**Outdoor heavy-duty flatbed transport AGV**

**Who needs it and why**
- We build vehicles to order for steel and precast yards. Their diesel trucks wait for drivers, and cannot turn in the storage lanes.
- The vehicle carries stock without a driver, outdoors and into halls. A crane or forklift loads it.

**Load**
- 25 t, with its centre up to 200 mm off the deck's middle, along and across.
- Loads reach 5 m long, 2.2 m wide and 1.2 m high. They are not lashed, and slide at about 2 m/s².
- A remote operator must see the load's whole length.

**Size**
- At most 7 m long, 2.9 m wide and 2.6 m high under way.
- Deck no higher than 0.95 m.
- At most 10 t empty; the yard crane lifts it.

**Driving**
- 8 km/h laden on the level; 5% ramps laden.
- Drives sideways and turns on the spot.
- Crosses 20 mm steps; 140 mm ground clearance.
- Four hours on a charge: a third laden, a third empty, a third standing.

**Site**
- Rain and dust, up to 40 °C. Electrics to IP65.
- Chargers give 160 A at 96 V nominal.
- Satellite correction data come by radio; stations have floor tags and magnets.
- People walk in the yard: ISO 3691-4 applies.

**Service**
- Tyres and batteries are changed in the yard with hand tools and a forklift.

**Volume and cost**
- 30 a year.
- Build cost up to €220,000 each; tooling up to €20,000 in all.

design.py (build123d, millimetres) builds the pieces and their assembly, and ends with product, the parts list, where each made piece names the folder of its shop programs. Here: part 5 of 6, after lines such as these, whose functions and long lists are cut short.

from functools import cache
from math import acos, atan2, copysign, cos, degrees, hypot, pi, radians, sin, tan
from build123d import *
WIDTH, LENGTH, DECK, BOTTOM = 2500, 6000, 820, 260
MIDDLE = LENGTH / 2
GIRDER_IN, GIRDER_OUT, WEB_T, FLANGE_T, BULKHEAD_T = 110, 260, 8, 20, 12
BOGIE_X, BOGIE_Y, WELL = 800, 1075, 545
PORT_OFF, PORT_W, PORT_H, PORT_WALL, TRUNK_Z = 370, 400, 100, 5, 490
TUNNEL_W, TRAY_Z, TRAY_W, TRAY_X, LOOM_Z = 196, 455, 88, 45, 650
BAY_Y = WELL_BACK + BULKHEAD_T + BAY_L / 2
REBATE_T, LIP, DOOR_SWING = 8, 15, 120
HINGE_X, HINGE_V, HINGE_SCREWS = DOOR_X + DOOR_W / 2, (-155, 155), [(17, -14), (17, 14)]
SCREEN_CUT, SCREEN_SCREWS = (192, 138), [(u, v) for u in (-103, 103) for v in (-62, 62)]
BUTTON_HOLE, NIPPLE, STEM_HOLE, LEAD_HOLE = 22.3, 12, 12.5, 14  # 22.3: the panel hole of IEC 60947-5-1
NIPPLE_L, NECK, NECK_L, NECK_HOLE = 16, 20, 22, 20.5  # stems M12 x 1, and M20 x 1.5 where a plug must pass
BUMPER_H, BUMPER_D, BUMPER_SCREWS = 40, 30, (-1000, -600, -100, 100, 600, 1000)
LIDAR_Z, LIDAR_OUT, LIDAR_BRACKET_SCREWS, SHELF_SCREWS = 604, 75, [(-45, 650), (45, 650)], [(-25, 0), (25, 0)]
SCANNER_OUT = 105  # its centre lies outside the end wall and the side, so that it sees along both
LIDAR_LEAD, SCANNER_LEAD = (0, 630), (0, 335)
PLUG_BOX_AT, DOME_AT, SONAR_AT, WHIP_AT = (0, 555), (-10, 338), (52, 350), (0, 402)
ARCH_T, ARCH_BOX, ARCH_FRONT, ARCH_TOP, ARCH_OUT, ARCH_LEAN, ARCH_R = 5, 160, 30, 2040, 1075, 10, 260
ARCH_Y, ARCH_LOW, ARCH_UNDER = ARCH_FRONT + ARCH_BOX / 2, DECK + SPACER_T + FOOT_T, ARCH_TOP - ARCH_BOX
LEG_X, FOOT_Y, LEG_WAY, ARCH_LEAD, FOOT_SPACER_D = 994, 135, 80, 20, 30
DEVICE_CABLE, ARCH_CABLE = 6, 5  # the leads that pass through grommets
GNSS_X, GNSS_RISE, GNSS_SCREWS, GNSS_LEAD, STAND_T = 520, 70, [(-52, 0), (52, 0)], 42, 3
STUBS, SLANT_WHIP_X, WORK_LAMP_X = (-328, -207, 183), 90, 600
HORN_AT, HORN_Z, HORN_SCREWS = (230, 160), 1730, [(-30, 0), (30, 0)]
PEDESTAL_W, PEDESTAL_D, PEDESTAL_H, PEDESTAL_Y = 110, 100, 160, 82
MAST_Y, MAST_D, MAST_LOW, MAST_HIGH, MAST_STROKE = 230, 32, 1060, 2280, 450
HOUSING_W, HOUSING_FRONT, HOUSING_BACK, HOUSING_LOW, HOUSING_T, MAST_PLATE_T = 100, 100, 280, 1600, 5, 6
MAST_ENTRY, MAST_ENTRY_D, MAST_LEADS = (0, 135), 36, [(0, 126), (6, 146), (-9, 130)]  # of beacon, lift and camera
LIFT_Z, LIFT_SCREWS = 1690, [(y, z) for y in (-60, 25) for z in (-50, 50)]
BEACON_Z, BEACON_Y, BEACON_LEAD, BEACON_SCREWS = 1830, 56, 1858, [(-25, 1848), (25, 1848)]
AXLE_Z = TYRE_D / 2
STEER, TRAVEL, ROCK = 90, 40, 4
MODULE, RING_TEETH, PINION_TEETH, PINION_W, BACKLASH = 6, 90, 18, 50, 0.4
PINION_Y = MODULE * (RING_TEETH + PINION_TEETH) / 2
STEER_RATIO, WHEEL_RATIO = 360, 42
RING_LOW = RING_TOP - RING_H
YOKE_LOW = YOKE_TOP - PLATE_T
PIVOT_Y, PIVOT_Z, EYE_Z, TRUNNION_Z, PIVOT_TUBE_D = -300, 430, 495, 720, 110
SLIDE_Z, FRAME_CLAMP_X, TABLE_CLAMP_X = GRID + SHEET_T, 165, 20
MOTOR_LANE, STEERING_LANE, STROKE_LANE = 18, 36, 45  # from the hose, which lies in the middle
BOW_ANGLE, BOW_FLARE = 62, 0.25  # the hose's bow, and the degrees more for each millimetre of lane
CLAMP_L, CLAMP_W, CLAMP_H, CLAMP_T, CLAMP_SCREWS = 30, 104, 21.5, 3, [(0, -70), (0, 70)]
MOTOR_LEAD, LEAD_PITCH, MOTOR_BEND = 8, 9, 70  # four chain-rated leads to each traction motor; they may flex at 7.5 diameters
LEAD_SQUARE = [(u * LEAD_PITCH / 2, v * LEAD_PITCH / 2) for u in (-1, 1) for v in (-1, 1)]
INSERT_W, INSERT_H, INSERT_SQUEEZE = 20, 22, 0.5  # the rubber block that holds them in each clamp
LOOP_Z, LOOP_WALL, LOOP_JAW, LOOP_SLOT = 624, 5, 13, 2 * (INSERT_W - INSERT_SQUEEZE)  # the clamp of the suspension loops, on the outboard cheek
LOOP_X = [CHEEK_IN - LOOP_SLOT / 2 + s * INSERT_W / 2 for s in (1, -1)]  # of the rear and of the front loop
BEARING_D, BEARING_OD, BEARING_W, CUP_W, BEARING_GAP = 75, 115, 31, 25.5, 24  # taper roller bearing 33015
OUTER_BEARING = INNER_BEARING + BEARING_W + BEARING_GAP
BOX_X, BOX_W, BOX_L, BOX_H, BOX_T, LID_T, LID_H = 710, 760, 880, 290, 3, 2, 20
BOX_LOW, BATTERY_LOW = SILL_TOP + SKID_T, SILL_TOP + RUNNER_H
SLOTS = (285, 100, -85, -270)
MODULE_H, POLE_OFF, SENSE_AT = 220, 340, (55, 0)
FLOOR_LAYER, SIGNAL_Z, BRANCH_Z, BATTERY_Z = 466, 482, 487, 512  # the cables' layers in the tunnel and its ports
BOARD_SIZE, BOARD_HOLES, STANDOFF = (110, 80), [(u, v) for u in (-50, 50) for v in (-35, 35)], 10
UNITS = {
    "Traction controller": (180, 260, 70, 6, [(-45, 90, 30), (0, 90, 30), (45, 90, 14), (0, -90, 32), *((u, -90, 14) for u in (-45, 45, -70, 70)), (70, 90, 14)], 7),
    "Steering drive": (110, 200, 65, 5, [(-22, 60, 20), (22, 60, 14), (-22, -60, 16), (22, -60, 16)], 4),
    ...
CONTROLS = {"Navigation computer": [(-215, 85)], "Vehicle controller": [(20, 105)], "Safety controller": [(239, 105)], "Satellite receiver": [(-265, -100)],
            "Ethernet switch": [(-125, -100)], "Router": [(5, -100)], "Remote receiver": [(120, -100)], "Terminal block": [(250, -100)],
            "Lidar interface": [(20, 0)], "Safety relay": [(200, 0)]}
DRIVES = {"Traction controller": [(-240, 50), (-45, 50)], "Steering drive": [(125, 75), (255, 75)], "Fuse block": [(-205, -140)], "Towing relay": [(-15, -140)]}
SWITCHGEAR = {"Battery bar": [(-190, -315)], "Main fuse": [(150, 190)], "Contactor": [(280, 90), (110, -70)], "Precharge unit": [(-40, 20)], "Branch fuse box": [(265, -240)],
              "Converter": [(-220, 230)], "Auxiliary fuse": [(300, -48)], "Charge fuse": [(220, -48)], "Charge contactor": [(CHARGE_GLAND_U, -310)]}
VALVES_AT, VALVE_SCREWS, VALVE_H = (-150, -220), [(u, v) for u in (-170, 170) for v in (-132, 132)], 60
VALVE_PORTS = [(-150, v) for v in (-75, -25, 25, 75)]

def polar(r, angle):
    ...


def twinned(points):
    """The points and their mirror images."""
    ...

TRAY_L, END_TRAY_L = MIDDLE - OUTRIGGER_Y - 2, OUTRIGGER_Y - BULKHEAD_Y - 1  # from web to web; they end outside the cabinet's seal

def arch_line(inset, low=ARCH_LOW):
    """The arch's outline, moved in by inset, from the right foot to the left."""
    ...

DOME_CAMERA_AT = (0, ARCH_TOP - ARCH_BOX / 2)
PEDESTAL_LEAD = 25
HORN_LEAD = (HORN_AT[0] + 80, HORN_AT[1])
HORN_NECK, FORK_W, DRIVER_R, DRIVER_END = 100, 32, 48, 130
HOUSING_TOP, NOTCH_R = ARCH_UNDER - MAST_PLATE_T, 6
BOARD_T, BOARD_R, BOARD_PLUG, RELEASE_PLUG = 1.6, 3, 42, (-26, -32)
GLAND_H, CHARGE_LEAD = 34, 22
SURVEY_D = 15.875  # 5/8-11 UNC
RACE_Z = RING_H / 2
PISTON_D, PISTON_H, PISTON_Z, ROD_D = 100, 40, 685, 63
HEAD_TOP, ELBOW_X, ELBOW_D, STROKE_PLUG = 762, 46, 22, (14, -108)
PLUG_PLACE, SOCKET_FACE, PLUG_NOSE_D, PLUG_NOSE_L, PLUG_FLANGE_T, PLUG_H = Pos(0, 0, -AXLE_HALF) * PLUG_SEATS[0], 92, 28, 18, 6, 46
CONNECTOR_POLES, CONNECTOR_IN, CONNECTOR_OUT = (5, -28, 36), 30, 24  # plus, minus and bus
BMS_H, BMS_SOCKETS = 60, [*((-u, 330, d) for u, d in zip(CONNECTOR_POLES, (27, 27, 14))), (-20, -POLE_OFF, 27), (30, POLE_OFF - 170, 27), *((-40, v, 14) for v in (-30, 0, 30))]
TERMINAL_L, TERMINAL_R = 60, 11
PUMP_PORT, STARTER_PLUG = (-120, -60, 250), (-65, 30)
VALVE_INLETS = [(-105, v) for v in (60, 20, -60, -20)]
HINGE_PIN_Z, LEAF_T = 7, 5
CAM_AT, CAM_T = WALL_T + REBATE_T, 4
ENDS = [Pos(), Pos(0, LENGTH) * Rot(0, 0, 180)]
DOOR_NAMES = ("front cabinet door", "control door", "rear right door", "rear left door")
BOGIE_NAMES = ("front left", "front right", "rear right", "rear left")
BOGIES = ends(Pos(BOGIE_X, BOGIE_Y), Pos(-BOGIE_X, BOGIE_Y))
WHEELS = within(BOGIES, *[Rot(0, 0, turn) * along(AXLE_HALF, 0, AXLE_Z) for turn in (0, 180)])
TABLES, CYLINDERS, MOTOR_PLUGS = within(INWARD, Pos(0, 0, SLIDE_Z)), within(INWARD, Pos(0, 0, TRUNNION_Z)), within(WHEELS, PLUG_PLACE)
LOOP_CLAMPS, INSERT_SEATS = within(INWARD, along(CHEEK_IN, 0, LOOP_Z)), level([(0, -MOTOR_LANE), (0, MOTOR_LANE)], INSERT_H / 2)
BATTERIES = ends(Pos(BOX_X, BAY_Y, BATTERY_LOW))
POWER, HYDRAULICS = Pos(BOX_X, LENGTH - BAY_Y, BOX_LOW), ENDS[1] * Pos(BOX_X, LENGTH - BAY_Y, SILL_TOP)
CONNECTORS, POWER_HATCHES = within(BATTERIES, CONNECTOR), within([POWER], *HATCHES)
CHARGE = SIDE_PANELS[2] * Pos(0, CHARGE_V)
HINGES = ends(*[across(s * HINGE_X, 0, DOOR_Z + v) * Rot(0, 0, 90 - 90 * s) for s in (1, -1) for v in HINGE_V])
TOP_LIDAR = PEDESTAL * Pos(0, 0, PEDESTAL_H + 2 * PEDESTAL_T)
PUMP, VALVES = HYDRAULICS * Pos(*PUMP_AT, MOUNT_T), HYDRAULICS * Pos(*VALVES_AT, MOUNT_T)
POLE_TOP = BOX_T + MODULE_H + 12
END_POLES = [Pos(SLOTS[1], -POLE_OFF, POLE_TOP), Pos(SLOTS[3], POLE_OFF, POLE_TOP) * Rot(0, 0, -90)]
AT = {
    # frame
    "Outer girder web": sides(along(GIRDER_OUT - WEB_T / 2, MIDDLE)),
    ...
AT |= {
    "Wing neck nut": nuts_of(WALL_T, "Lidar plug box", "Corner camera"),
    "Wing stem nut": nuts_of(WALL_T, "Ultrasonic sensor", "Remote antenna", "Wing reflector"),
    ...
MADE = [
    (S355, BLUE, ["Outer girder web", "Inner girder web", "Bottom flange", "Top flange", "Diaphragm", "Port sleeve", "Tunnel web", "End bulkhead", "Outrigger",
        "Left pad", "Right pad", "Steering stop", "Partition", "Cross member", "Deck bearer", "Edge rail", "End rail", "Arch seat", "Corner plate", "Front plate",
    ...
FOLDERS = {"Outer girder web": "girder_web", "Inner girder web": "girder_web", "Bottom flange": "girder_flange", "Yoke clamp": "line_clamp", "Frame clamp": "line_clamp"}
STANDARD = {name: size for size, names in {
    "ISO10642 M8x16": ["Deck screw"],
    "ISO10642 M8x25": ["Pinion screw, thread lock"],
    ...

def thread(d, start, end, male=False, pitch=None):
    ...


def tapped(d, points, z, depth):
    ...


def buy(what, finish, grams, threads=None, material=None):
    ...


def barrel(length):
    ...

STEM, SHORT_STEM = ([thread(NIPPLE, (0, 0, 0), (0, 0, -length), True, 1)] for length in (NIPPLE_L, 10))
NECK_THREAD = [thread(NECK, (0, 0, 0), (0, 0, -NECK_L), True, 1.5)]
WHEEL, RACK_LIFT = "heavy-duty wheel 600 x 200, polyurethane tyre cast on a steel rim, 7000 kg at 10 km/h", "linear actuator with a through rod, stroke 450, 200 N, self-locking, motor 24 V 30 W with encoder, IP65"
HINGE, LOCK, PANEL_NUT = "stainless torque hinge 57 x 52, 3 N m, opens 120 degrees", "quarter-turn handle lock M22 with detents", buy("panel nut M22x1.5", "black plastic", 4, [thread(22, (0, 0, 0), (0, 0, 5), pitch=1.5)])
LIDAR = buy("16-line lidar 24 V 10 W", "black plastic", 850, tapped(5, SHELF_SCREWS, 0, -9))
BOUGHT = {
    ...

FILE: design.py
    "Rear safety module": buy("safety input and output module 24 V with Ethernet ports", "#f0c818 plastic", 800),
    "Standoff": buy("hexagon spacer M3 x 10, male and female", "brass", 2, [thread(3, (0, 0, 0), (0, 0, -5), True), *tapped(3, [(0, 0)], STANDOFF, 7)]),
    "Charge socket": buy("charging socket 120 V 160 A with pilot and bus pins and a flap, IP65", "#1c50a0 plastic", 1300),
    "Emergency stop button": buy("latching emergency stop button 22 mm, two contacts, IP65", "#c0281e plastic", 70, barrel(20)),
    **dict.fromkeys(("Stop button nut", "Lock nut M22", "Button nut"), PANEL_NUT),
    "Side marker lamp": buy("LED side marker lamp 24 V 1 W", "#e89040 plastic", 50, SHORT_STEM),
    "Side reflector": buy("stud reflector 40 x 80", "white plastic", 30, SHORT_STEM),
    "Wing reflector": buy("stud reflector 40 x 80, long stud", "white plastic", 35, STEM),
    **dict.fromkeys(("Side lamp nut", "Reflector nut", "Beacon nut", "Wing stem nut", "Arch stem nut", "Breather nut", "Box breather nut", "Jam nut"),
                    {"bought": "ISO4035 M12x1", "finish": "zinc flake"}),
    **dict.fromkeys(("Wing neck nut", "Arch neck nut", "Depth camera nut"), {"bought": "ISO4035 M20x1.5", "finish": "zinc flake"}),
    **dict.fromkeys(("Socket nut", "Connector nut", "Entry nut"), {"bought": "ISO7040 M5", "finish": "zinc flake"}),
    "Spacer": buy("spacer washer 8.4 x 16 x 3", "zinc steel", 3),
    "Lid spacer": buy("spacer washer 6.4 x 12 x 3", "zinc steel", 2),
    "Foot spacer": {"bought": "ISO7089 M16", "finish": "zinc flake"},
    "Wall hinge leaf": buy(HINGE, "stainless steel", 75),
    "Door hinge leaf": buy(HINGE, "stainless steel", 55),
    "Lock body": buy(LOCK, "chrome", 160, barrel(14)),
    "Lock handle": buy(LOCK, "chrome", 110, tapped(5, [(0, 0)], 0.2 - CAM_AT - CAM_T, -12)),
    "Lock cam": buy("lock cam 56 x 4 with lead-ins, square 8", "zinc steel", 38),
    "End lamp": buy("LED signal lamp 24 V 4 W", "black plastic", 130),
    "End lamp lens": buy("LED signal lamp 24 V 4 W", "#f05a5a plastic", 50),
    "Touchscreen": buy("7 inch touchscreen 24 V, IP65", "#8c8a88 plastic", 700, tapped(4, SCREEN_SCREWS, 0, -7.5)),
    "Screen glass": buy("7 inch touchscreen 24 V, IP65", "#b4b2b0 plastic", 60),
    "Push button": buy("lit push button 22 mm, 24 V, IP65", "stainless steel", 45, barrel(20)),
    "Pendant socket": buy("pendant and towing supply socket with flap, IP65", "#dccab8 plastic", 180, barrel(20)),
    "Depth camera": buy("stereo depth camera, powered over Ethernet", "black plastic", 110, NECK_THREAD),
    "Safety edge": buy("contact safety edge 38 x 40 x 2500 on its carrier, two channels", "#2a2626 rubber", 3200, tapped(8, [(u, 0) for u in BUMPER_SCREWS], 0, -14)),
    "Floor sensor": buy("floor tag and magnet reader 24 V", "#8cb4dc plastic", 420),
    "Corner lidar": LIDAR,
    "Top lidar": LIDAR,
    "Safety scanner": buy("outdoor safety laser scanner 24 V, 270 degrees", "black plastic", 450, tapped(5, SHELF_SCREWS, 0, -9)),
    "Lidar plug box": buy("lidar interface box 24 V", "#e8c030 plastic", 160, NECK_THREAD),
    "Corner camera": buy("fisheye camera, powered over Ethernet", "white plastic", 150, NECK_THREAD),
    "Corner camera lens": buy("fisheye camera, powered over Ethernet", "black plastic", 5),
    "Ultrasonic sensor": buy("ultrasonic sensor 24 V", "white plastic", 40, STEM),
    "Remote antenna": buy("elbow rod antenna 433 MHz", "black plastic", 40, STEM),
    "Satellite antenna": buy("survey GNSS antenna 152 mm, TNC", "#ece6d0 plastic", 400, [thread(SURVEY_D, (0, 0, 0), (0, 0, 20), pitch=2.309)]),
    "Antenna bolt": buy("hexagon bolt 5/8-11 UNC x 19", "stainless steel", 65, [thread(SURVEY_D, (0, 0, 0), (0, 0, -19), True, 2.309)]),
    "Stub antenna": buy("5G and WiFi stub antenna", "#77787c plastic", 60, STEM),
    "Whip antenna": buy("hinged rod antenna for correction data", "#4a4040 plastic", 50, STEM),
    "Dome camera": buy("dome camera, powered over Ethernet", "#f0e8e0 plastic", 450, NECK_THREAD),
    "Dome camera lens": buy("dome camera, powered over Ethernet", "black plastic", 80),
    "Work lamp": buy("oval LED work lamp 24 V 18 W", "black plastic", 300, NECK_THREAD),
    "Work lamp lens": buy("oval LED work lamp 24 V 18 W", "#d8dade plastic", 15),
    "Horn": buy("horn loudspeaker 24 V 30 W", "black plastic", 1400, [thread(6, (s * HORN_NECK / 2, 0, 0), (s * (HORN_NECK / 2 - 14), 0, 0)) for s in (-1, 1)]),
    "Mast lift": buy(RACK_LIFT, "#243c78 paint", 3800, [thread(6, (HOUSING_W / 2 - HOUSING_T, y, z), (HOUSING_W / 2 - HOUSING_T - 12, y, z)) for y, z in LIFT_SCREWS]),
    "Mast rack": buy(RACK_LIFT, "#4c4442 paint", 4200, [thread(NIPPLE, (0, 0, MAST_HIGH - MAST_LOW), (0, 0, MAST_HIGH - MAST_LOW - 12), pitch=1)]),
    "Mast camera": buy("load camera, powered over Ethernet", "black plastic", 220, [thread(NIPPLE, (0, 0, 9), (0, 0, -10), True, 1)]),
    "Beacon base": buy("LED beacon 24 V 5 W", "#e4d4b4 plastic", 160, SHORT_STEM),
    "Beacon lens": buy("LED beacon 24 V 5 W", "#cc1e28 plastic", 120),
}
DARK_SCREWS = ("Side panel screw, thread lock", "Centre panel screw", "Foot bolt", "Lamp screw")
PIECES = {name: {"folder": FOLDERS.get(name, name.lower().replace(" ", "_")), "material": material, "finish": finish} for material, finish, names in MADE for name in names}
PIECES |= BOUGHT | {name: {"bought": size, "finish": "black zinc flake" if name in DARK_SCREWS else "zinc flake"} for name, size in STANDARD.items()}


# ======== Cables and hoses
def cable(d, finish, *stops, bend=None):
    """Straight runs between corners (body, point), rounded to five diameters or to bend where there is room; a corner may give its own radius."""
    bodies, points = [s[0] for s in stops], [Vector(s[1]) for s in stops]
    runs = [b - a for a, b in zip(points, points[1:])]
    need = [0] + [tan(radians(a.get_angle(b)) / 2) for a, b in zip(runs, runs[1:])] + [0]
    through = [(bodies[0], points[0], runs[0])]
    for k in range(1, len(runs)):
        radius = stops[k][2] if len(stops[k]) > 2 else min(bend or 5 * d, *(runs[j].length / max(need[j] + need[j + 1], 1e-6) for j in (k - 1, k)))
        for way, side in ((runs[k - 1], -1), (runs[k], 1)):
            spot = points[k] + way.normalized() * side * radius * need[k]
            if min((spot - through[-1][1]).length, (spot - points[-1]).length) > d / 2:
                through.append((bodies[k], spot, way))
    through.append((bodies[-1], points[-1], runs[-1]))
    return {"d": d, "finish": finish, "through": [[body, [round(c, 1) for c in spot], [round(c, 3) for c in way.normalized()]] for body, spot, way in through]}


def bundle(line, sheaths):
    """Four leads in a square round a cable's line. They stand square in their clamps, where the line is level and runs along or across."""
    leads, before, aside = [{"d": MOTOR_LEAD, "finish": sheath, "through": []} for sheath in sheaths], Vector(line["through"][0][2]), Vector(0, 0, 1)
    for body, point, heading in line["through"]:
        way = Vector(heading).normalized()
        aside -= (before + way) * (aside.dot(way) / (1 + before.dot(way)))
        if 1 in (abs(way.X), abs(way.Y)):
            aside = max((s * axis for s in (-1, 1) for axis in (Vector(0, 0, 1), way.cross(Vector(0, 0, 1)))), key=aside.dot)
        for lead, (u, v) in zip(leads, LEAD_SQUARE):
            lead["through"].append([body, [round(c, 1) for c in Vector(point) + aside * u + way.cross(aside) * v], heading])
        before = way
    return leads


def spot(place, *point):
    return (place * Pos(*point)).position


def fixed(*points, place=Pos()):
    return [("frame", spot(place, *p)) for p in points]


def socket(name, number, copy=0, out=0):
    _, _, depth, _, sockets, _ = UNITS[name]
    return spot(AT[name][copy], *sockets[number][:2], depth + 12 + out)


def jumper(d, finish, a, b):
    """A loop between two sockets (unit, number, copy) that face the same way."""
    tops = [UNITS[s[0]][2] for s in (a, b)]
    return cable(d, finish, *fixed(socket(*a), socket(*a, out=max(tops) - tops[0] + 4 * d), socket(*b, out=max(tops) - tops[1] + 4 * d), socket(*b)))


POWER_SHEATH, MINUS_SHEATH, SIGNAL_SHEATH, HOSE = "#e06818 rubber", "#2848a0 rubber", "#55585c rubber", "black rubber"
HOSE_Z, HOSE_X, HOSE_D, HOSE_BEND = 545, 51, 13, 90  # hoses to EN 857 2SC: DN6 to the cylinders, least radius 75, and DN10 to the pump
POLE_SHEATHS = (POWER_SHEATH, MINUS_SHEATH)


def bogie_cables(k):
    """From the drives along the tunnel, over the girder, in a flat bow between two clamps, and down through the slewing ring."""
    end, side, name = ENDS[k // 2], 1 - 2 * (k % 2), BOGIE_NAMES[k]
    on = lambda link, *points: [(f"{name} {link}", spot(BOGIES[k], side * x, y, z)) for x, y, z in points]

    def bow(lane, low, y, d):
        """Each line bows away from the hose, and is the longer the further out it lies: 717 to 781 between the clamps, 24 more than full lock takes.
        Its points follow the frame or the yoke"""
        start, stop, z, angle = FRAME_CLAMP_X + CLAMP_L / 2 - BOGIE_X, -TABLE_CLAMP_X - CLAMP_L / 2, SLIDE_Z + d / 2, BOW_ANGLE + BOW_FLARE * abs(y)
        r, out, half = (stop - start) / 4 / sin(radians(angle)), abs(y), tan(radians(angle / 2))
        (run, sag), lead = polar(2 * r * half, angle), (r - out) * half
        arcs = [("frame", start + lead, 0, r - out), ("frame", start + lead + run, sag, r + out), ("frame", stop - lead - run, sag, r + out), (f"{name} yoke", stop - lead, 0, r - out)]
        return fixed(*((side * lane, BOGIE_Y + y, height) for height in (low, z)), place=end) + [
            (body, spot(BOGIES[k], side * x, y + copysign(aside, y), z), radius) for body, x, aside, radius in arcs]

    def from_drive(unit, number, lane, depth, y, d):
        start = socket(unit, number, k)
        x, _, z = spot(end.inverse(), *start)
        return fixed(start) + fixed((x, depth, z), (side * lane, depth, LOOM_Z), place=end) + bow(lane, LOOM_Z, y, d)

    def past_clamp(x, y, d):
        """A corner whose bend begins where the line leaves the yoke's clamp."""
        return *on("yoke", (x, y, SLIDE_Z + d / 2))[0], x + TABLE_CLAMP_X - CLAMP_L / 2

    def beside_accumulator(way, d):
        """Along the turntable's window, and down."""
        return [past_clamp(35, way * STEERING_LANE, d), *on("yoke", (35, way * 150, SLIDE_Z + d / 2), (35, way * 150, 625))]

    shift, result = 25 * (k % 2), []
    # Each motor's leads pass under the trunnion into the loop clamp. From there to the plug they lie loose, in a free loop of 400 that follows the axle
    for number, way, lane in ((0, -1, 69), (1, 1, 33)):
        x, y, plug = LOOP_X[number], way * MOTOR_LANE, MOTOR_PLUGS[2 * k + number]
        line = cable(INSERT_H, None, *from_drive("Traction controller", number, lane, 345 - 50 * number - shift, y, INSERT_H),
                     *on("yoke", (35, y, SLIDE_Z + INSERT_H / 2), (70, way * 70, 760), (x, way * 140, LOOP_Z), (x, -way * 95, LOOP_Z)), bend=MOTOR_BEND)
        line["through"].append([f"{name} axle", spot(plug, 0, 0, PLUG_H), way_of(plug, BACK)])
        result += bundle(line, (POWER_SHEATH, POWER_SHEATH, POWER_SHEATH, SIGNAL_SHEATH))
    result.append(cable(12, POWER_SHEATH, *from_drive("Steering drive", 0, 13, 240 - shift, STEERING_LANE, 12),
                        *beside_accumulator(1, 12), *on("yoke", (-16, 228, 560), (0, 232, YOKE_LOW - 220))))
    result.append(cable(7, SIGNAL_SHEATH, *from_drive("Steering drive", 1, 93, 195 - shift, -STEERING_LANE, 7),
                        *beside_accumulator(-1, 7), *on("yoke", (0, -205, 540), (0, -PINION_Y, 540), (0, -PINION_Y, YOKE_LOW - 76))))
    (x, y), lane = STROKE_PLUG, -side * STROKE_LANE
    result.append(cable(6, SIGNAL_SHEATH, *from_drive("Traction controller", 2, 85, 150 - shift, lane, 6),
                        past_clamp(x, lane, 6), *on("cylinder", (x, side * (y + 7), SLIDE_Z + 3))))
    port = spot(VALVES, *VALVE_PORTS[k], VALVE_H + 12)
    lane = spot(end, side * HOSE_X, 0, 0).X
    result.append(cable(HOSE_D, HOSE, *fixed(port, (port.X, port.Y, 515), (lane, port.Y, 515), (lane, port.Y + (-220 if k < 2 else 220), HOSE_Z)),
                        *bow(HOSE_X, HOSE_Z, 0, HOSE_D), *on("cylinder", (ELBOW_X - ELBOW_D / 2, 0, SLIDE_Z + HOSE_D / 2)), bend=HOSE_BEND))
    safety, coils, release = (spot(AT["Brake board"][k], *at, BOARD_T) for at in ((-BOARD_PLUG, 0), (BOARD_PLUG, 0), RELEASE_PLUG))
    ahead = lambda p, y: spot(end, spot(end.inverse(), *p).X, y, p.Z)
    hub = lambda front, rear: socket(*front) if k < 2 else socket("Rear safety module", rear + k % 2)
    controller, relay = (lambda number: socket("Traction controller", number, k)), (lambda number: socket("Towing relay", number + k % 2, k // 2))
    signals = [(hub(("Safety controller", 6 + k % 2), 0), safety), (hub(("Vehicle controller", k), 2), controller(4)), (hub(("Safety controller", 10 + k % 2), 19), controller(7)),
               (controller(8), release), (coils, relay(0)), (relay(2), controller(5))]
    return result + [
        jumper(24, POWER_SHEATH, ("Fuse block", k % 2, k // 2), ("Traction controller", 3, k)),
        jumper(10, POWER_SHEATH, ("Fuse block", 2 + k % 2, k // 2), ("Steering drive", 2, k)),
        jumper(6, SIGNAL_SHEATH, ("Traction controller", 6, k), ("Steering drive", 3, k)),
        *(cable(7, SIGNAL_SHEATH, *fixed(a, ahead(a, 350 + 8 * n), ahead(b, 350 + 8 * n), b)) for n, (a, b) in enumerate(signals)),
    ]


def rise(point, z):
    return [point, Vector(point.X, point.Y, z)]


def to_controls(start, lane, goal, z=SIGNAL_Z):
    """Across the tunnel, down into a lane, and forward to a socket of the controls."""
    y = 300 + lane / 2
    return [(lane, start.Y, start.Z), (lane, start.Y - 120, z), (lane, y, z), (goal.X, y, goal.Z), goal]


def battery_cables(k):
    battery, plug, result = BATTERIES[k], CONNECTORS[k], []
    manager = lambda n: spot(battery, SLOTS[0] + BMS_SOCKETS[n][0], BMS_SOCKETS[n][1], BOX_T + BMS_H + 12)
    for n, (u, d, sheath, out, port) in enumerate(zip(CONNECTOR_POLES, (21, 21, 7), (*POLE_SHEATHS, SIGNAL_SHEATH), (100, 130, 60), (32, 57, 13))):
        result.append(cable(d, sheath, *fixed(*rise(manager(n), BATTERY_Z), spot(plug, u, 0, -CONNECTOR_IN))))
        way = [spot(plug, u, 0, CONNECTOR_OUT), spot(plug, u, 0, out), spot(battery, -BOX_W / 2, BOX_L / 2 + port, BATTERY_Z - BATTERY_LOW)]
        if d == 7:
            way += to_controls(way[-1], -29 + 11 * k, socket("Vehicle controller", 2 + k))
        else:
            goal, lane = socket("Battery bar", 2 * k + 1 - n), (20, 45, -45, -20)[2 * k + n]
            way += [(lane, way[-1].Y, BATTERY_Z), (lane, goal.Y, BATTERY_Z), *rise(goal, BATTERY_Z)[::-1]]
        result.append(cable(d, sheath, *fixed(*way), bend=70))
    for n, pole in enumerate(END_POLES, 3):
        start, (u, v, _) = spot(pole, TERMINAL_L, 0, TERMINAL_R), BMS_SOCKETS[n]
        turn = [(start.X, v, start.Z + 8)] if abs(start.Y - v) > 1 else []
        result.append(cable(21, POLE_SHEATHS[n - 3], *fixed(start, *turn, (SLOTS[0] + u, v, start.Z + 8 * len(turn)), place=battery), *fixed(manager(n)), bend=70))
    for n, slot in enumerate(SLOTS[1:], 5):
        start, top = spot(battery, slot + SENSE_AT[0], SENSE_AT[1], POLE_TOP), BATTERY_LOW + POLE_TOP + 8 * n - 15
        result.append(cable(7, SIGNAL_SHEATH, *fixed(*rise(start, top), *rise(manager(n), top)[::-1])))
    return result

def power_cables():
    result = battery_cables(0) + battery_cables(1)
    for n, lane in enumerate((50, 25, 25, 50)):
        start, end, goal = socket("Branch fuse box", n), ENDS[n // 2], socket("Fuse block", 4 + n % 2, n // 2)
        (x, _, z), y = spot(end.inverse(), *goal), 290 - 25 * (n % 2)
        result.append(cable(19, POLE_SHEATHS[n % 2], *fixed(*rise(start, BRANCH_Z), (lane, start.Y, BRANCH_Z), (lane, spot(end, 0, y, 0).Y, BRANCH_Z), spot(end, x, y, z), goal)))

    def leaving(start, v):
        """From a socket in the power box to the cable entry."""
        return [*rise(start, BATTERY_Z + 30), *(spot(POWER, u, v, BATTERY_Z - BOX_LOW) for u in (-290, -BOX_W / 2 - 30))]

    pump = [spot(PUMP, PUMP_PORT[0] + 25, v, PUMP_PORT[2]) for v in (-60, 0, 60)]
    valves, starter = [spot(VALVES, *at, VALVE_H + 12) for at in VALVE_INLETS], spot(PUMP, *STARTER_PLUG, PUMP_PORT[2])
    way = leaving(socket("Branch fuse box", 4), -240)
    result.append(cable(14, POWER_SHEATH, *fixed(*way, (75, way[-1].Y, BATTERY_Z), (75, way[-1].Y - 90, BRANCH_Z), (75, 2760, BRANCH_Z), (75, 2660, BATTERY_Z), (-340, 2660, BATTERY_Z),
                                                 (-340, 2660, 700), *rise(pump[2], 700)[::-1])))
    result += [cable(16, HOSE, *fixed(*rise(a, 660 + 20 * n), *rise(b, 660 + 20 * n)[::-1]), bend=HOSE_BEND) for n, (a, b) in enumerate(zip(pump[:2], valves))]
    result.append(cable(8, SIGNAL_SHEATH, *fixed(*rise(valves[2], SIGNAL_Z), *to_controls(rise(valves[2], SIGNAL_Z)[1], -40, socket("Safety relay", 1)))))
    result.append(cable(6, SIGNAL_SHEATH, *fixed(*rise(valves[3], 620), *rise(starter, 620)[::-1])))
    for d, start, v, lane, z, goal in ((14, ("Converter", 1), -218, -30, FLOOR_LAYER, ("Terminal block", 3)), (7, ("Charge contactor", 3), -200, -7, SIGNAL_Z, ("Vehicle controller", 20)),
                                       (7, ("Precharge unit", 2), -186, -51, SIGNAL_Z, ("Safety controller", 12)), (7, ("Contactor", 2, 1), -172, -62, SIGNAL_Z, ("Safety controller", 5)),
                                       (7, ("Contactor", 2, 0), -158, -73, SIGNAL_Z, ("Safety controller", 14))):
        way = leaving(socket(*start), v)
        result.append(cable(d, SIGNAL_SHEATH, *fixed(*way, *to_controls(way[-1], lane, socket(*goal), z))))
    for n, (d, lane, z, front, rear) in enumerate((
            (12, -86, SIGNAL_Z, ("Safety controller", 4), ("Rear safety module", 14)), (10, -72, FLOOR_LAYER, ("Terminal block", 8), ("Rear safety module", 15)),
            (6, -58, FLOOR_LAYER, ("Ethernet switch", 9), ("Rear safety module", 16)), (10, -12, FLOOR_LAYER, ("Towing relay", 4, 0), ("Towing relay", 4, 1)))):
        a, b, y = socket(*front), socket(*rear), 250 - 12 * n
        result.append(cable(d, SIGNAL_SHEATH, *fixed(a, (a.X, y, a.Z), (lane, y, z), (lane, LENGTH - y, z), (b.X, LENGTH - y, b.Z), b)))
    a, antenna = socket("Remote receiver", 1), AT["Remote antenna"][1]
    result.append(cable(6, SIGNAL_SHEATH, *fixed(a, (a.X, 200, a.Z), (-47, 200, FLOOR_LAYER), (-47, LENGTH - 200, FLOOR_LAYER), (900, LENGTH - 230, WHIP_AT[1]),
                                                 spot(antenna, 0, 0, -NIPPLE_L - 50), spot(antenna, 0, 0, -NIPPLE_L))))
    inlet, outlet = (spot(AT["Isolator"][0], u, 0, -50) for u in (25, -25))
    result.append(cable(28, POWER_SHEATH, *fixed(*rise(socket("Battery bar", 4), 570), inlet - Vector(380, 0, -40), inlet - Vector(90, 0, 0), inlet), bend=90))
    result.append(cable(28, POWER_SHEATH, *fixed(*rise(socket("Main fuse", 0), TRUNK_Z), outlet), bend=90))
    # the charge socket's leads lie in a loop, so that its panel comes off
    power, pilot, gland = spot(CHARGE, 0, 0, -50), spot(CHARGE, 0, 35, -50), AT["Charge gland"][0]
    result.append(cable(CHARGE_LEAD, POWER_SHEATH, *fixed(*rise(socket("Charge contactor", 2), TRUNK_Z), spot(gland, 0, 0, 130), power - Vector(75, 203, 0), power - Vector(75, 0, 0), power), bend=70))
    port = Vector(GIRDER_OUT, LENGTH - BAY_Y - BOX_L / 2 - 30, BATTERY_Z + 18)
    result.append(cable(7, SIGNAL_SHEATH, *fixed(pilot, pilot - Vector(60, 0, 0), (pilot.X - 60, port.Y, port.Z), *to_controls(port, 90, socket("Safety controller", 13), TRUNK_Z))))
    return result + [jumper(*lead) for lead in (
        (28, POWER_SHEATH, ("Main fuse", 1, 0), ("Contactor", 0, 0)), (28, POWER_SHEATH, ("Contactor", 1, 0), ("Contactor", 0, 1)),
        (28, POWER_SHEATH, ("Contactor", 1, 1), ("Branch fuse box", 5, 0)), (28, MINUS_SHEATH, ("Battery bar", 5, 0), ("Branch fuse box", 6, 0)),
        (6, POWER_SHEATH, ("Contactor", 0, 0), ("Precharge unit", 0, 0)), (6, POWER_SHEATH, ("Precharge unit", 1, 0), ("Contactor", 1, 1)),
        (8, POWER_SHEATH, ("Main fuse", 3, 0), ("Auxiliary fuse", 0, 0)), (8, POWER_SHEATH, ("Auxiliary fuse", 1, 0), ("Converter", 2, 0)),
        (8, MINUS_SHEATH, ("Battery bar", 7, 0), ("Converter", 0, 0)), (13, POWER_SHEATH, ("Main fuse", 2, 0), ("Charge fuse", 0, 0)),
        (13, POWER_SHEATH, ("Charge fuse", 1, 0), ("Charge contactor", 0, 0)), (13, MINUS_SHEATH, ("Battery bar", 6, 0), ("Charge contactor", 1, 0)))]


def device_cables():
    result = []

    def lead(e, hub, *way, d=DEVICE_CABLE, door=None):
        """From a device through the end compartment to a socket of the controls. From a door it runs to the hinges, and hangs there in a loop."""
        goal, on_door = socket(*hub), []
        if door is not None:
            x, y, z = way[-1]
            hinge, inward = copysign(HINGE_X, x), 1 - 2 * e
            on_door = [(DOOR_NAMES[door], point) for point in (*way, Vector(hinge - copysign(70, x), y, z))]
            way = [Vector(hinge - copysign(40, x), y + 45 * inward, z - 110), Vector(hinge - copysign(40, x), y + 130 * inward, z)]
        x, _, z = spot(ENDS[e].inverse(), *goal)
        last, y = spot(ENDS[e].inverse(), *way[-1]), 250 + 7 * (len(result) % 16)
        turn = [(last.X, y, z)] if abs(last.X - x) > 60 else []
        result.append(cable(d, SIGNAL_SHEATH, *on_door, *fixed(*way), *fixed(*turn, (x, y, z), place=ENDS[e]), *fixed(goal)))

    behind = lambda place, depth, u=0, v=0: [spot(place, u, v, -depth), spot(place, u, v, -depth - 50)]
    for e in (0, 1):
        def hub(name, number, rear):
            return (name, number) if e == 0 else ("Rear safety module", rear)

        lead(e, hub("Safety controller", 0, 4), *behind(AT["Scanner bracket"][e], -SCANNER_OUT + 42, *SCANNER_LEAD)[:1], *behind(AT["Scanner bracket"][e], 50, *SCANNER_LEAD)[:1])
        lead(e, hub("Safety controller", 1, 5), *behind(AT["Safety edge"][e], 0)[:1], *behind(AT["Safety edge"][e], 90)[:1])
        lead(e, hub("Ethernet switch", 0, 6), *behind(AT["Lidar plug box"][e], NECK_L, 4))
        lead(e, hub("Terminal block", 9, 18), *behind(AT["Lidar plug box"][e], NECK_L, -4))
        lead(e, hub("Ethernet switch", 1, 7), *behind(AT["Corner camera"][e], NECK_L))
        lead(e, hub("Ethernet switch", 2, 8), *behind(AT["Depth camera"][e], NECK_L))
        wing, (u, v) = AT["Lidar bracket"][e], LIDAR_LEAD
        result.append(cable(DEVICE_CABLE, SIGNAL_SHEATH, *fixed((u, v, LIDAR_OUT - 50), (u, v, -50), (u, PLUG_BOX_AT[1], -50), (u, PLUG_BOX_AT[1], -NECK_L), place=wing)))
        for n in (2 * e, 2 * e + 1):
            lead(e, hub("Vehicle controller", 5, 9), *behind(AT["Ultrasonic sensor"][n], NIPPLE_L))
            lead(e, hub("Safety controller", 2 + n % 2, 10 + n % 2), *behind(AT["Emergency stop button"][n], 45))
            lead(e, hub("Vehicle controller", 6, 12), *behind(AT["Side marker lamp"][n], 10))
            lead(e, hub("Vehicle controller", 7, 17), *behind(AT["End lamp"][n], 0), door=n)
            lead(e, hub("Vehicle controller", 8, 13), *behind(AT["Floor sensor"][n], 0))
    lead(0, ("Remote receiver", 0), *behind(AT["Remote antenna"][0], NIPPLE_L))
    for hub, u in ((("Ethernet switch", 3), -20), (("Terminal block", 11), 20)):
        lead(0, hub, *behind(AT["Touchscreen"][0], 36, u), door=1)
    for hub, u, d in ((("Vehicle controller", 9), -5, 6), (("Towing relay", 4), 4, 10)):
        lead(0, hub, *(spot(AT["Pendant socket"][0], u, 0, -depth) for depth in (30, 100)), d=d, door=1)
    for n, button in enumerate(AT["Push button"]):
        lead(0, ("Vehicle controller", 10 + n // 5), *behind(button, 40), d=4, door=1)
    imu = socket("Inertial unit", 0)
    lead(0, ("Navigation computer", 0), imu, imu - Vector(0, 60, 0) + Vector(0, -150, 0), d=6)

    down = lambda x, y: [(x, y, ARCH_TOP - NIPPLE_L)]
    up = lambda x, y, z=ARCH_UNDER + NECK_L: [(x, y, z)]
    lamps, driver = [up(x, y) for x, y in twinned([(WORK_LAMP_X, ARCH_Y - 30)])], HORN_AT[1] + DRIVER_END / 2
    arch = [
        *((("Satellite receiver", n), [(x, ARCH_Y + GNSS_LEAD, ARCH_TOP + GNSS_RISE + 24)]) for n, x in enumerate((GNSS_X, -GNSS_X))),
        *((("Router", n), down(x, ARCH_Y)) for n, x in enumerate(STUBS)),
        (("Satellite receiver", 4), down(SLANT_WHIP_X, ARCH_Y)),
        (("Lidar interface", 0), [(0, PEDESTAL_Y + PEDESTAL_LEAD, TOP_LIDAR.position.Z)]),
        (("Ethernet switch", 5), [(0, ARCH_FRONT + NECK_L, DOME_CAMERA_AT[1])]),
        *((("Vehicle controller", 12), way) for way in lamps),
        (("Vehicle controller", 13), [(HORN_AT[0] + DRIVER_R, driver, HORN_Z), (HORN_LEAD[0], driver, HORN_Z), (HORN_LEAD[0], driver, 1800), (*HORN_LEAD, 1830)]),
        (("Vehicle controller", 17), [(0, BEACON_Y, BEACON_Z + 10), (0, BEACON_Y, BEACON_LEAD), (*MAST_LEADS[0], BEACON_LEAD), (*MAST_LEADS[0], HOUSING_TOP + 2)]),
        (("Safety relay", 3), [(*MAST_LEADS[1], LIFT_Z + 140)]),
        (("Ethernet switch", 6), [(0, MAST_Y, MAST_LOW), (0, MAST_Y, MAST_LOW - 22), (-34, MAST_Y - 20, MAST_LOW - 22), (-34, MAST_Y - 20, 1500), (*MAST_LEADS[2], 1580)]),
    ]
    for n, (hub, way) in enumerate(arch):
        dx, dy, (x, y, z) = 10 * (n % 4) - 15, 10 * (n // 4) - 15, way[-1]
        turn = (x, ARCH_Y + dy, z) if z == DOME_CAMERA_AT[1] else (x, y, DOME_CAMERA_AT[1] - dx)
        lead(0, hub, *way, turn, (arch_line(ARCH_BOX / 2)[2][0] + dx, ARCH_Y + dy, turn[2]), (dx - LEG_X, ARCH_Y + dy, ARCH_LOW), (dx - LEG_X, ARCH_Y + dy, 730), d=ARCH_CABLE)
    for stop in result[-1]["through"][:4]:
        stop[0] = "mast"
    feeds = {0: ("Navigation computer", 1), 1: ("Vehicle controller", 15), 2: ("Safety controller", 8), 4: ("Satellite receiver", 2), 5: ("Ethernet switch", 7),
             6: ("Router", 3), 7: ("Remote receiver", 2), 10: ("Lidar interface", 2)}
    links = [(("Navigation computer", 2 + n), peer) for n, peer in enumerate([("Satellite receiver", 3), ("Ethernet switch", 8), ("Router", 4), ("Vehicle controller", 14)])]
    links += [(("Vehicle controller", 18), ("Safety controller", 9)), (("Vehicle controller", 19), ("Remote receiver", 3)), (("Lidar interface", 1), ("Ethernet switch", 4))]
    links += [(peer, ("Safety relay", n)) for n, peer in ((0, ("Vehicle controller", 4)), (2, ("Vehicle controller", 16)), (4, ("Safety controller", 15)))]
    return result + [jumper(7, SIGNAL_SHEATH, ("Terminal block", n, 0), (*feed, 0)) for n, feed in feeds.items()] + [jumper(6, SIGNAL_SHEATH, (*a, 0), (*b, 0)) for a, b in links]


@cache
def cables():
    return [c for k in range(4) for c in bogie_cables(k)] + power_cables() + device_cables()


def crossings(place, size):
    """(u, v, d) of each cable that passes through a rectangle at the place."""
    plane, found = Plane(place), []
    for lead in cables():
        points = [plane.to_local_coords(Vector(point)) for _, point, _ in lead["through"]]
        for a, b in zip(points, points[1:]):
            if a.Z * b.Z < 0:
                u, v, _ = a + (b - a) * (a.Z / (a.Z - b.Z))
                found += [(u, v, lead["d"])] if abs(u) < size[0] / 2 and abs(v) < size[1] / 2 else []
    return found


# ======== Bodies, joints and the order of assembly
def of(pieces, k=0, among=1):
    """The copies of these pieces; with among, the k-th of so many equal shares."""
    pieces = [pieces] if isinstance(pieces, str) else pieces
    return [f"{name}-{n + 1}" for name in pieces for n in range(k * len(AT[name]) // among, (k + 1) * len(AT[name]) // among)]


def place_of(copy):
    name, _, number = copy.rpartition("-")
    return AT[name][int(number) - 1]


def way_of(place, axis=(0, 0, 1)):
    return [round(c, 4) for c in spot(place, *axis) - place.position]


def put(names, way=None, travel=0):
    return [{"put": list(names)} | ({"from": list(way), "travel": travel} if way else {})]


def fit(pieces, travel, k=0, among=1, axis=(0, 0, 1)):
    """Steps that bring each copy in along one of its own axes."""
    ways = {}
    for copy in of(pieces, k, among):
        ways.setdefault(tuple(way_of(place_of(copy), axis)), []).append(copy)
    return [step for way, names in ways.items() for step in put(names, way, travel)]


def lead_in(pieces, moves, k=0, among=1):
    """Steps for copies that come in round a corner; moves(place) gives their way out."""
    return [{"put": [copy], "path": [list(move) for move in moves(place_of(copy))]} for copy in of(pieces, k, among)]


def unit(pieces, travel, k=0, among=1, axis=(0, 0, 1)):
    """The parts of a bought unit go in together."""
    names = of(pieces, k, among)
    return put(names, way_of(place_of(names[0]), axis), travel)


def group(name, *steps):
    return [{"group": name, "steps": [step for some in steps for step in some]}]


ABOVE, BELOW, BACK = (0, 0, 1), (0, 0, -1), (0, 0, -1)
STEERING_UNIT = ["Steering reducer", "Steering stator", "Steering brake", "Steering motor encoder", "Steering rotor", "Steering output"]
WHEEL_UNIT = ["Wheel reducer", "Traction stator", "Traction brake", "Traction encoder", "Traction rotor", "Reducer output"]
PIN_SCREW = "{} pin screw, thread lock".format
LINKS_OF_BOGIE = {
    "yoke": ["Yoke plate", "Yoke cheek", "Yoke tie", "Trunnion lug", "Pinion guard", "Pivot pin", "Pivot grease nipple", PIN_SCREW("Pivot"), "Trunnion pin", "Pin keeper",
             "Keeper screw, thread lock", "Turntable", "Turntable screw, thread lock", "Yoke clamp", "Yoke clamp screw, thread lock", "Slewing inner ring",
             "Yoke clamp insert", "Loop clamp", "Loop clamp insert", "Loop clamp screw, thread lock",
             "Inner ring screw", *STEERING_UNIT[:4], "Steering reducer screw, thread lock", "Steering encoder", "Encoder screw, thread lock"],
    "pinion": ["Steering pinion", "Steering output", "Pinion washer", "Pinion screw, thread lock"],
    "steering rotor": ["Steering rotor"],
    "encoder": ["Encoder pinion", "Steering encoder shaft", "Set screw, thread lock"],
    "rocker": ["Rocker side", "Rocker block", "Pivot tube", "Pivot bush", "Eye pin", PIN_SCREW("Eye"), "Axle pin", PIN_SCREW("Axle"), "Axle grease nipple"],
    "cylinder": ["Cylinder barrel", "Soft accumulator", "Stiff accumulator"],
    "rod": ["Cylinder rod"],
    "axle": ["Axle housing", "Axle bush", "Motor plug", "Motor plug screw, thread lock", "Spindle", "Spindle screw", "Gearmotor screw", *WHEEL_UNIT[:4],
             "Inner bearing cone", "Outer bearing cone", "Lock nut"],
}
TURNING = ["Hub", "Hub seal", "Inner bearing cup", "Outer bearing cup", "Half shaft", "Reducer output", "Drive cap", "Cap pin", "Hub cover", "Cap screw, thread lock",
           "Wheel bolt, thread lock", "Rim", "Tyre"]
WHEEL_NAMES = [f"{name} {('outer', 'inner')[(j + k) % 2]}" for k, name in enumerate(BOGIE_NAMES) for j in (0, 1)]
DOOR_LEAVES = ["End door-1", "Control door-1", "End door-2", "End door-3"]
ON_DOOR = ["Door stiffener", "Door hinge leaf", "Door hinge screw", "Lock body", "Lock nut M22", "End lamp", "End lamp lens", "Lamp screw"]
ON_CONTROL_DOOR = ["Control recess", "Touchscreen", "Screen glass", "Screen screw", "Push button", "Button nut", "Pendant socket"]


def bodies():
    result = {"frame": of("End wall")}
    for k, name in enumerate(BOGIE_NAMES):
        result |= {f"{name} {link}": of(pieces, k, 4) for link, pieces in LINKS_OF_BOGIE.items()}
    for j, name in enumerate(WHEEL_NAMES):
        result |= {f"{name} wheel": of(TURNING, j, 8), f"{name} rotor": of("Traction rotor", j, 8)}
    for k, (name, leaf) in enumerate(zip(DOOR_NAMES, DOOR_LEAVES)):
        result[name] = [leaf, *of(ON_DOOR, k, 4), *(of(ON_CONTROL_DOOR) if leaf in of("Control door") else [])]
        result[f"{name} lock"] = of(["Lock handle", "Lock cam", "Cam screw, thread lock"], k, 4)
    return result | {"mast": of(["Mast rack", "Mast camera", "Jam nut"])}


def running_gear():
    gear_train = {key: [] for key in ("joints", "stops", "loops", "couples", "drives")}

    def joint(name, on, moves, place, point, axis, kind="hinge", **more):
        gear_train["joints"].append({"name": name, "type": kind, "on": on, "moves": moves, "at": list(spot(place, *point)), "axis": way_of(place, axis), **more})

    x_axis, y_axis = (1, 0, 0), (0, 1, 0)
    for k, (name, place) in enumerate(zip(BOGIE_NAMES, BOGIES)):
        one = lambda piece: of(piece, k, 4)[0]
        yoke, rocker = f"{name} yoke", f"{name} rocker"
        joint(f"{name} steering", "frame", yoke, place, (0, 0, RING_LOW + RACE_Z), ABOVE, range=[-STEER, STEER])
        joint(f"{name} pinion", yoke, f"{name} pinion", place, (0, PINION_Y, YOKE_LOW), ABOVE)
        joint(f"{name} steering rotor", yoke, f"{name} steering rotor", place, (0, PINION_Y, YOKE_LOW - 275), ABOVE)
        joint(f"{name} encoder", yoke, f"{name} encoder", place, (0, -PINION_Y, YOKE_LOW), ABOVE)
        joint(f"{name} suspension", yoke, rocker, place, (0, PIVOT_Y, PIVOT_Z), x_axis)
        joint(f"{name} trunnion", yoke, f"{name} cylinder", place, (0, 0, TRUNNION_Z), x_axis)
        joint(f"{name} levelling", f"{name} cylinder", f"{name} rod", place, (0, 0, PISTON_Z), BELOW, "slide", range=[-TRAVEL, TRAVEL])
        joint(f"{name} rocking", rocker, f"{name} axle", place, (0, 0, AXLE_Z), y_axis, range=[-ROCK, ROCK], holds_by="load",
              after={f"{name} levelling": -TRAVEL})
        gear_train["loops"].append({"between": [f"{name} rod", rocker], "at": list(spot(place, 0, 0, EYE_Z)), "axis": way_of(place, x_axis)})
        for s, side in zip((-1, 1), of("Rocker side", k, 4)):
            gear_train["stops"] += [{"joint": f"{name} rocking", "at": s * ROCK, "between": [one("Axle housing"), side]},
                                    {"joint": f"{name} levelling", "at": s * TRAVEL, "between": [one("Cylinder rod"), one("Cylinder barrel")]}]
        gear_train["couples"] += [
            {"follows": f"{name} pinion", "drive": f"{name} steering", "ratio": RING_TEETH / PINION_TEETH, "between": [one("Steering pinion"), one("Slewing outer ring")]},
            {"follows": f"{name} encoder", "drive": f"{name} steering", "ratio": RING_TEETH / PINION_TEETH, "between": [one("Encoder pinion"), one("Slewing outer ring")]},
            {"follows": f"{name} steering rotor", "drive": f"{name} pinion", "ratio": STEER_RATIO, "between": [one("Steering rotor"), one("Steering output")], "unit": True}]
        gear_train["drives"] += [
            {"joint": f"{name} steering", "by": [one("Steering stator"), one("Steering rotor")], "rated": 6500, "peak": 13000, "speed": 10, "brake": True},
            {"joint": f"{name} levelling", "by": [one("Cylinder barrel"), one("Cylinder rod")], "rated": 110000, "peak": 125000, "speed": 5, "brake": True}]  # shut valves hold it
    for j, name in enumerate(WHEEL_NAMES):
        one, axle, out = lambda piece: of(piece, j, 8)[0], f"{BOGIE_NAMES[j // 2]} axle", WHEELS[j]
        axis = (0, 0, way_of(out)[0])  # every wheel turns about +x
        joint(f"{name} wheel", axle, f"{name} wheel", out, (0, 0, OUTER_BEARING - BEARING_GAP / 2), axis)
        joint(f"{name} rotor", axle, f"{name} rotor", out, (0, 0, -140), axis)
        gear_train["couples"].append({"follows": f"{name} rotor", "drive": f"{name} wheel", "ratio": WHEEL_RATIO, "between": [one("Traction rotor"), one("Reducer output")], "unit": True})
        gear_train["drives"].append({"joint": f"{name} wheel", "by": [one("Traction stator"), one("Traction rotor")], "rated": 985, "peak": 1750, "speed": 530, "brake": True})
    for k, name in enumerate(DOOR_NAMES):
        joint(name, "frame", name, HINGES[2 * k], (0, 0, HINGE_PIN_Z), y_axis, range=[0, DOOR_SWING], after={f"{name} lock": 90},
              holds_by=[of("Door hinge leaf")[2 * k], of("Wall hinge leaf")[2 * k]])
        gear_train["stops"].append({"joint": name, "at": DOOR_SWING, "between": [of("Door hinge leaf")[2 * k], of("Wall hinge leaf")[2 * k]]})
        joint(f"{name} lock", name, f"{name} lock", AT["Lock body"][k], (0, 0, 0), (0, 0, 2 * (k % 2) - 1), range=[0, 90],
              holds_by=[of("Lock handle")[k], of("Lock body")[k]])
    joint("mast", "frame", "mast", Pos(), (0, MAST_Y, LIFT_Z), ABOVE, "slide", range=[0, MAST_STROKE])
    gear_train["drives"].append({"joint": "mast", "by": ["Mast lift-1", "Mast rack-1"], "rated": 200, "peak": 400, "speed": 40, "brake": True})  # its worm holds it
    return gear_train


# MAG fillet and butt welds: each piece, and what it is welded to
WELDS = {
    "Outer girder web": ["Bottom flange", "Top flange", "Diaphragm", "Port sleeve", "Outrigger", "End bulkhead", "Left pad", "Right pad", "Bay bearer", "Bay floor", "Skid catch"],
    "Inner girder web": ["Bottom flange", "Top flange", "Port sleeve", "Tunnel web", "End bulkhead", "Tunnel floor"],
    "Bottom flange": ["Diaphragm"],
    "Tunnel web": ["Cable tray", "End tray"],
    "Top flange": ["Cross member", "Deck bearer", "Deck packer"],
    "Cross member": ["Centre bearer"],
    "End bulkhead": ["Left pad", "Right pad", "Partition", "End floor", "End sill", "Edge rail", "End tray", "Cabinet roof"],
    "Outrigger": ["Left pad", "Right pad", "Sill", "Bay floor", "Edge rail"],
    "Left pad": ["Cross member"],
    "Right pad": ["Cross member"],
    "Cabinet roof": ["End bearer", "Edge rail"],
    "Sill": ["Bay bearer"],
    "End sill": ["Sill cap"],
    "Rail cap": ["Edge rail", "End rail"],
    "Edge rail": ["Cross member", "Arch seat", "Corner plate", "Side strip", "Lug seat", "Left pad", "Right pad"],
    "Lug seat": ["Side strip", "Left pad", "Right pad"],
    "Partition": ["End bearer", "End rail", "Door rebate", "End floor"],
    "End wall": ["Door rebate", "End floor", "End rail", "Corner block", "Front plate", "Rear plate", "Wing rib"],
    "End rail": ["Arch seat", "Corner plate"],
    "Corner block": ["Arch seat", "Corner plate"],
    "Deck bearer": ["Edge rail", "Cross strip"],
    "End bearer": ["Edge rail", "Front plate", "Rear plate"],
    "Deck plate": ["Deck doubler"],
    "Mid skirt": ["Panel strip"],
    "Control door": ["Control recess", "Door stiffener"],
    "End door": ["Door stiffener"],
    "Battery box": ["Battery runner", "Box flange"],
    "Power box": ["Skid", "Box flange"],
    "Yoke plate": ["Yoke cheek", "Yoke tie", "Trunnion lug", "Pinion guard"],
    "Yoke cheek": ["Yoke tie"],
    "Rocker side": ["Rocker block", "Pivot tube"],
    "Arch outer strip": ["Arch face", "Arch back", "Arch foot"],
    "Arch inner strip": ["Arch face", "Arch back"],
    "Arch foot": ["Arch face", "Arch back"],
    "Pedestal tube": ["Pedestal base", "Pedestal cap"],
    "Mast housing": ["Mast plate"],
}
FITS = {"press": {"Pivot tube": ["Pivot bush"], "Axle housing": ["Axle bush"], "Hub": ["Inner bearing cup", "Outer bearing cup", "Hub seal", "Cap pin"],
                  "Drive cap": ["Cap pin"]},
        "glue": {"Door rebate": ["Door gasket", "Centre gasket"], "Centre panel": ["Number plate"], "Box lid": ["Lid gasket"], "Arch cover": ["Arch gasket"], "Hatch": ["Hatch gasket"],
                 "Front plate": ["Foot gasket"]},
        "clamp": {"Loop clamp": ["Loop clamp insert"]},
        "snap": {"End wall": ["Bracket grommet", "Bumper grommet"],
                 "Arch outer strip": ["Antenna grommet"], "Arch inner strip": ["Horn grommet", "Mast grommet"], "Mast housing": ["Beacon grommet"]}}


def joins(shapes):
    """Every pair of copies of the listed pieces that meet."""
    names = [copy for piece in AT for copy in of(piece)]
    box = cache(lambda copy: shapes[names.index(copy)].bounding_box(optimal=False))

    def meet(a, b):
        laps = sorted(min(p, q) - max(r, s) for p, q, r, s in zip(box(a).max, box(b).max, box(a).min, box(b).min))
        return laps[0] > -0.6 and laps[1] > 1

    return [[a, b, kind] for kind, table in {"weld": WELDS, **FITS}.items() for piece, others in table.items() for a in of(piece) for b in of(others) if meet(a, b)]


def frame_order():
    steps = []
    for k, inward in enumerate([(-1, 0, 0), (1, 0, 0)]):
        steps += group(f"girder {k + 1}", put(of("Outer girder web", k, 2)), put(of("Bottom flange", k, 2), inward, 200), put(of("Diaphragm", k, 2), inward, 200),
                       put(of("Port sleeve", k, 2), inward, 200), put(of("Top flange", k, 2), inward, 200), put(of("Inner girder web", k, 2), inward, 100))
    steps += put(["@girder 1"]) + put(of("Tunnel web"), (-1, 0, 0), 300) + put(["@girder 2"], (-1, 0, 0), 300)
    steps += fit("End bulkhead", 100) + fit("Cable tray", MIDDLE, axis=(0, -1, 0)) + fit("End tray", END_TRAY_L + 100, axis=(0, -1, 0))
    steps += put(of("Outrigger"), ABOVE, 600)
    steps += put(of(["Left pad", "Right pad"]), ABOVE, 100) + put(of("Partition"), ABOVE, 600) + put(of("End floor"), BELOW, 100) + put(of(["Bay floor", "Tunnel floor"]), BELOW, 100)
    for pieces in (["Sill", "End sill"], "Sill cap", "Bay bearer", "Skid catch", "Cabinet roof"):
        steps += put(of(pieces), ABOVE, 600)
    for pieces in (["Cross member", "Deck bearer", "End bearer"], ["Deck packer", "Centre bearer"], "Edge rail"):
        steps += put(of(pieces), ABOVE, 100)
    steps += fit("Door rebate", 100) + fit("End wall", 200, axis=(0, -1, 0)) + fit("Wing rib", 20)
    for pieces in ("End rail", "Rail cap", "Corner block", ["Arch seat", "Corner plate"], ["Front plate", "Rear plate"], "Side strip", "Cross strip"):
        steps += put(of(pieces), ABOVE, 100)
    return steps + put(of("Lug seat"), ABOVE, 200) + fit("Steering stop", 500) + fit("Stop screw", 500)


def bogie_order(k):
    name, steps = BOGIE_NAMES[k], []
    mine = lambda pieces, travel, axis=ABOVE: fit(pieces, travel, k, 4, axis)
    pin = lambda kind, travel: mine(f"{kind} pin", travel) + mine(PIN_SCREW(kind), 40)
    (near, far), inward = of("Rocker side", k, 4), way_of(BOGIES[k], (-1, 0, 0))
    steps += group(f"{name} yoke", put(of("Yoke plate", k, 4)), put(of("Yoke cheek", k, 4), BELOW, 100), put(of("Yoke tie", k, 4), BELOW, 320), put(of("Trunnion lug", k, 4), ABOVE, 100),
                   mine("Pinion guard", 60))
    steps += group(f"{name} rocker", put([near]), put(of("Pivot tube", k, 4), inward, 100), put(of("Rocker block", k, 4), inward, 100), put([far], inward, 100), mine("Pivot bush", 60))
    axle, wheels = put(of("Axle housing", k, 4)) + mine("Axle bush", 40), []
    for j in (2 * k, 2 * k + 1):
        own, out, wheel = lambda pieces, travel, axis=ABOVE: fit(pieces, travel, j, 8, axis), way_of(WHEELS[j]), WHEEL_NAMES[j]
        steps += group(f"{wheel} drive", put(of("Spindle", j, 8)), unit(WHEEL_UNIT, 50, j, 8, BACK), own("Gearmotor screw", 40))
        steps += group(f"{wheel} hub", put(of("Hub", j, 8)), unit(["Inner bearing cone", "Inner bearing cup"], 60, j, 8, BACK), own("Hub seal", 30, BACK),
                       unit(["Outer bearing cone", "Outer bearing cup"], 60, j, 8, BACK))
        axle += put([f"@{wheel} drive"], out, 320) + own("Spindle screw", 50)
        wheels += put([f"@{wheel} hub"], out, 140) + own("Lock nut", 30) + own("Half shaft", 200) + own("Drive cap", 40) + own("Cap pin", 50) + own("Hub cover", 20)
        wheels += own("Cap screw, thread lock", 50) + unit(["Rim", "Tyre"], 260, j, 8) + own("Wheel bolt, thread lock", 80)
    steps += group(f"{name} axle", axle)
    steps += group(f"{name} strut", put(of(["Cylinder barrel", "Cylinder rod"], k, 4)), mine(["Soft accumulator", "Stiff accumulator"], 280))
    steps += group(f"{name} steering gear", put(of(STEERING_UNIT, k, 4)), mine("Steering pinion", 70), mine("Pinion washer", 30), mine("Pinion screw, thread lock", 40))
    outer, inner = of("Loop clamp insert", k, 4)
    steps += group(f"{name} loop clamp", put(of("Loop clamp", k, 4)), *(put([insert], way_of(LOOP_CLAMPS[k]), 50) for insert in (inner, outer)))
    return steps + group(
        f"{name} bogie", put([f"@{name} yoke"]), put([f"@{name} strut"], ABOVE, 360),
        mine("Trunnion pin", 60), mine("Pin keeper", 20), mine("Keeper screw, thread lock", 30),
        put([f"@{name} rocker"], BELOW, 250), pin("Pivot", 260), pin("Eye", 200), put([f"@{name} axle"], BELOW, 250), pin("Axle", 90),
        mine("Motor plug", 60), mine("Motor plug screw, thread lock", 30), mine("Pivot grease nipple", 20), mine("Axle grease nipple", 20),
        put([f"@{name} loop clamp"], way_of(BOGIES[k], (0, 1, 0)), 450), mine("Loop clamp screw, thread lock", 60),
        unit(["Slewing inner ring", "Slewing outer ring"], 130, k, 4), mine("Inner ring screw", 80),
        put([f"@{name} steering gear"], BELOW, 600), mine("Steering reducer screw, thread lock", 60),
        unit(["Steering encoder", "Steering encoder shaft"], 70, k, 4, BACK), mine("Encoder screw, thread lock", 110), mine("Encoder pinion", 70), mine("Set screw, thread lock", 90), wheels)


def covers(cover, gasket, travel, k=0, among=1):
    """Each gasket is glued to its cover first."""
    steps = []
    for plate, seal in zip(of(cover, k, among), of(gasket, k, among)):
        way = way_of(place_of(plate), BACK if cover == "Box lid" else ABOVE)
        steps += group(plate.lower(), put([plate]), put([seal], [-c for c in way], 40)) + put([f"@{plate.lower()}"], way, travel)
    return steps


def box_order(k):
    """The steps that make a box tight before it is filled, and those that close it."""
    mine = lambda piece, travel: fit(piece, travel, k, 3)
    return (mine("Box flange", 30) + mine("Box breather", 30) + mine("Box breather nut", 30),
            mine("Lid spacer", 20) + covers("Box lid", "Lid gasket", 60, k, 3) + mine("Lid screw, thread lock", 20))


def equipment_order():
    steps = []
    for k in (0, 1):
        mine, (prepare, close) = lambda piece, travel: fit(piece, travel, k, 2), box_order(k)
        steps += group(f"battery {k + 1}", put(of("Battery box", k, 2)), put(of("Battery runner", k, 2), BELOW, 60), prepare, mine("Burst vent", 30), mine("Burst vent nut", 30),
                       mine("Battery module", 320), mine("Battery manager", 320), mine("Module screw, thread lock", 320), mine("Busbar", 80), mine("Cable lug", 80),
                       mine("Pole screw", 80), mine("Battery connector", 50), mine("Connector screw", 30), mine("Connector nut", 30), close)
        steps += group(f"drives {k + 1}", put(of("Drive plate", k, 2)), *(mine(piece, 100) for piece in (
            *DRIVES, "Controller screw, thread lock", "Steering drive screw, thread lock", "Fuse block screw, thread lock", "Relay screw, thread lock", "Standoff", "Brake board", "Board screw")))
    steps += group("switchgear", put(of("Power plate")), *(fit(piece, 100) for piece in (*SWITCHGEAR, "Switchgear screw, thread lock", "Small switchgear screw, thread lock")))
    prepare, close = box_order(2)
    steps += group("power box", put(of("Power box")), put(of("Skid"), BELOW, 50), prepare,
                   *(fit(piece, 30) for piece in ("Cable entry", "Entry screw", "Entry nut", "Charge gland", "Gland nut")), put(["@switchgear"], ABOVE, 320),
                   fit("Power plate screw", 320), fit("Isolator", 200, axis=BACK), fit("Isolator screw", 20), covers("Hatch", "Hatch gasket", 20), fit("Hatch screw", 20), close)
    steps += group("hydraulics", put(of("Hydraulic plate")), *(fit(piece, 100) for piece in ("Hydraulic power unit", "Valve block", "Hydraulics screw, thread lock")))
    steps += group("controls", put(of("Control plate")), *(fit(piece, 100) for piece in (*CONTROLS, "Control screw, thread lock")))
    steps += put(["@battery 1"], (1, 0, 0), 1000) + put(["@power box"], (1, 0, 0), 1000) + put(["@battery 2"], (-1, 0, 0), 1000) + put(["@hydraulics"], (-1, 0, 0), 1000)
    steps += lead_in(["Box bolt", "Runner bolt"], lambda p: [(0, 0, 70), (copysign(300, p.position.X), 0, 0)])
    steps += put(["@controls"], (0, -1, 0), 600) + put(["@drives 1"], (0, -1, 0), 600) + put(["@drives 2"], (0, 1, 0), 600) + fit("Plate screw", 600)
    steps += lead_in(["Inertial unit", "Rear safety module", "Centre unit screw, thread lock"], lambda p: [way_of(p, (0, 0, 200)), (0, 0, 100), way_of(p, (0, 0, 400))])
    return steps + fit(["Front transit", "Rear transit"], 600) + fit("Transit screw", 600)
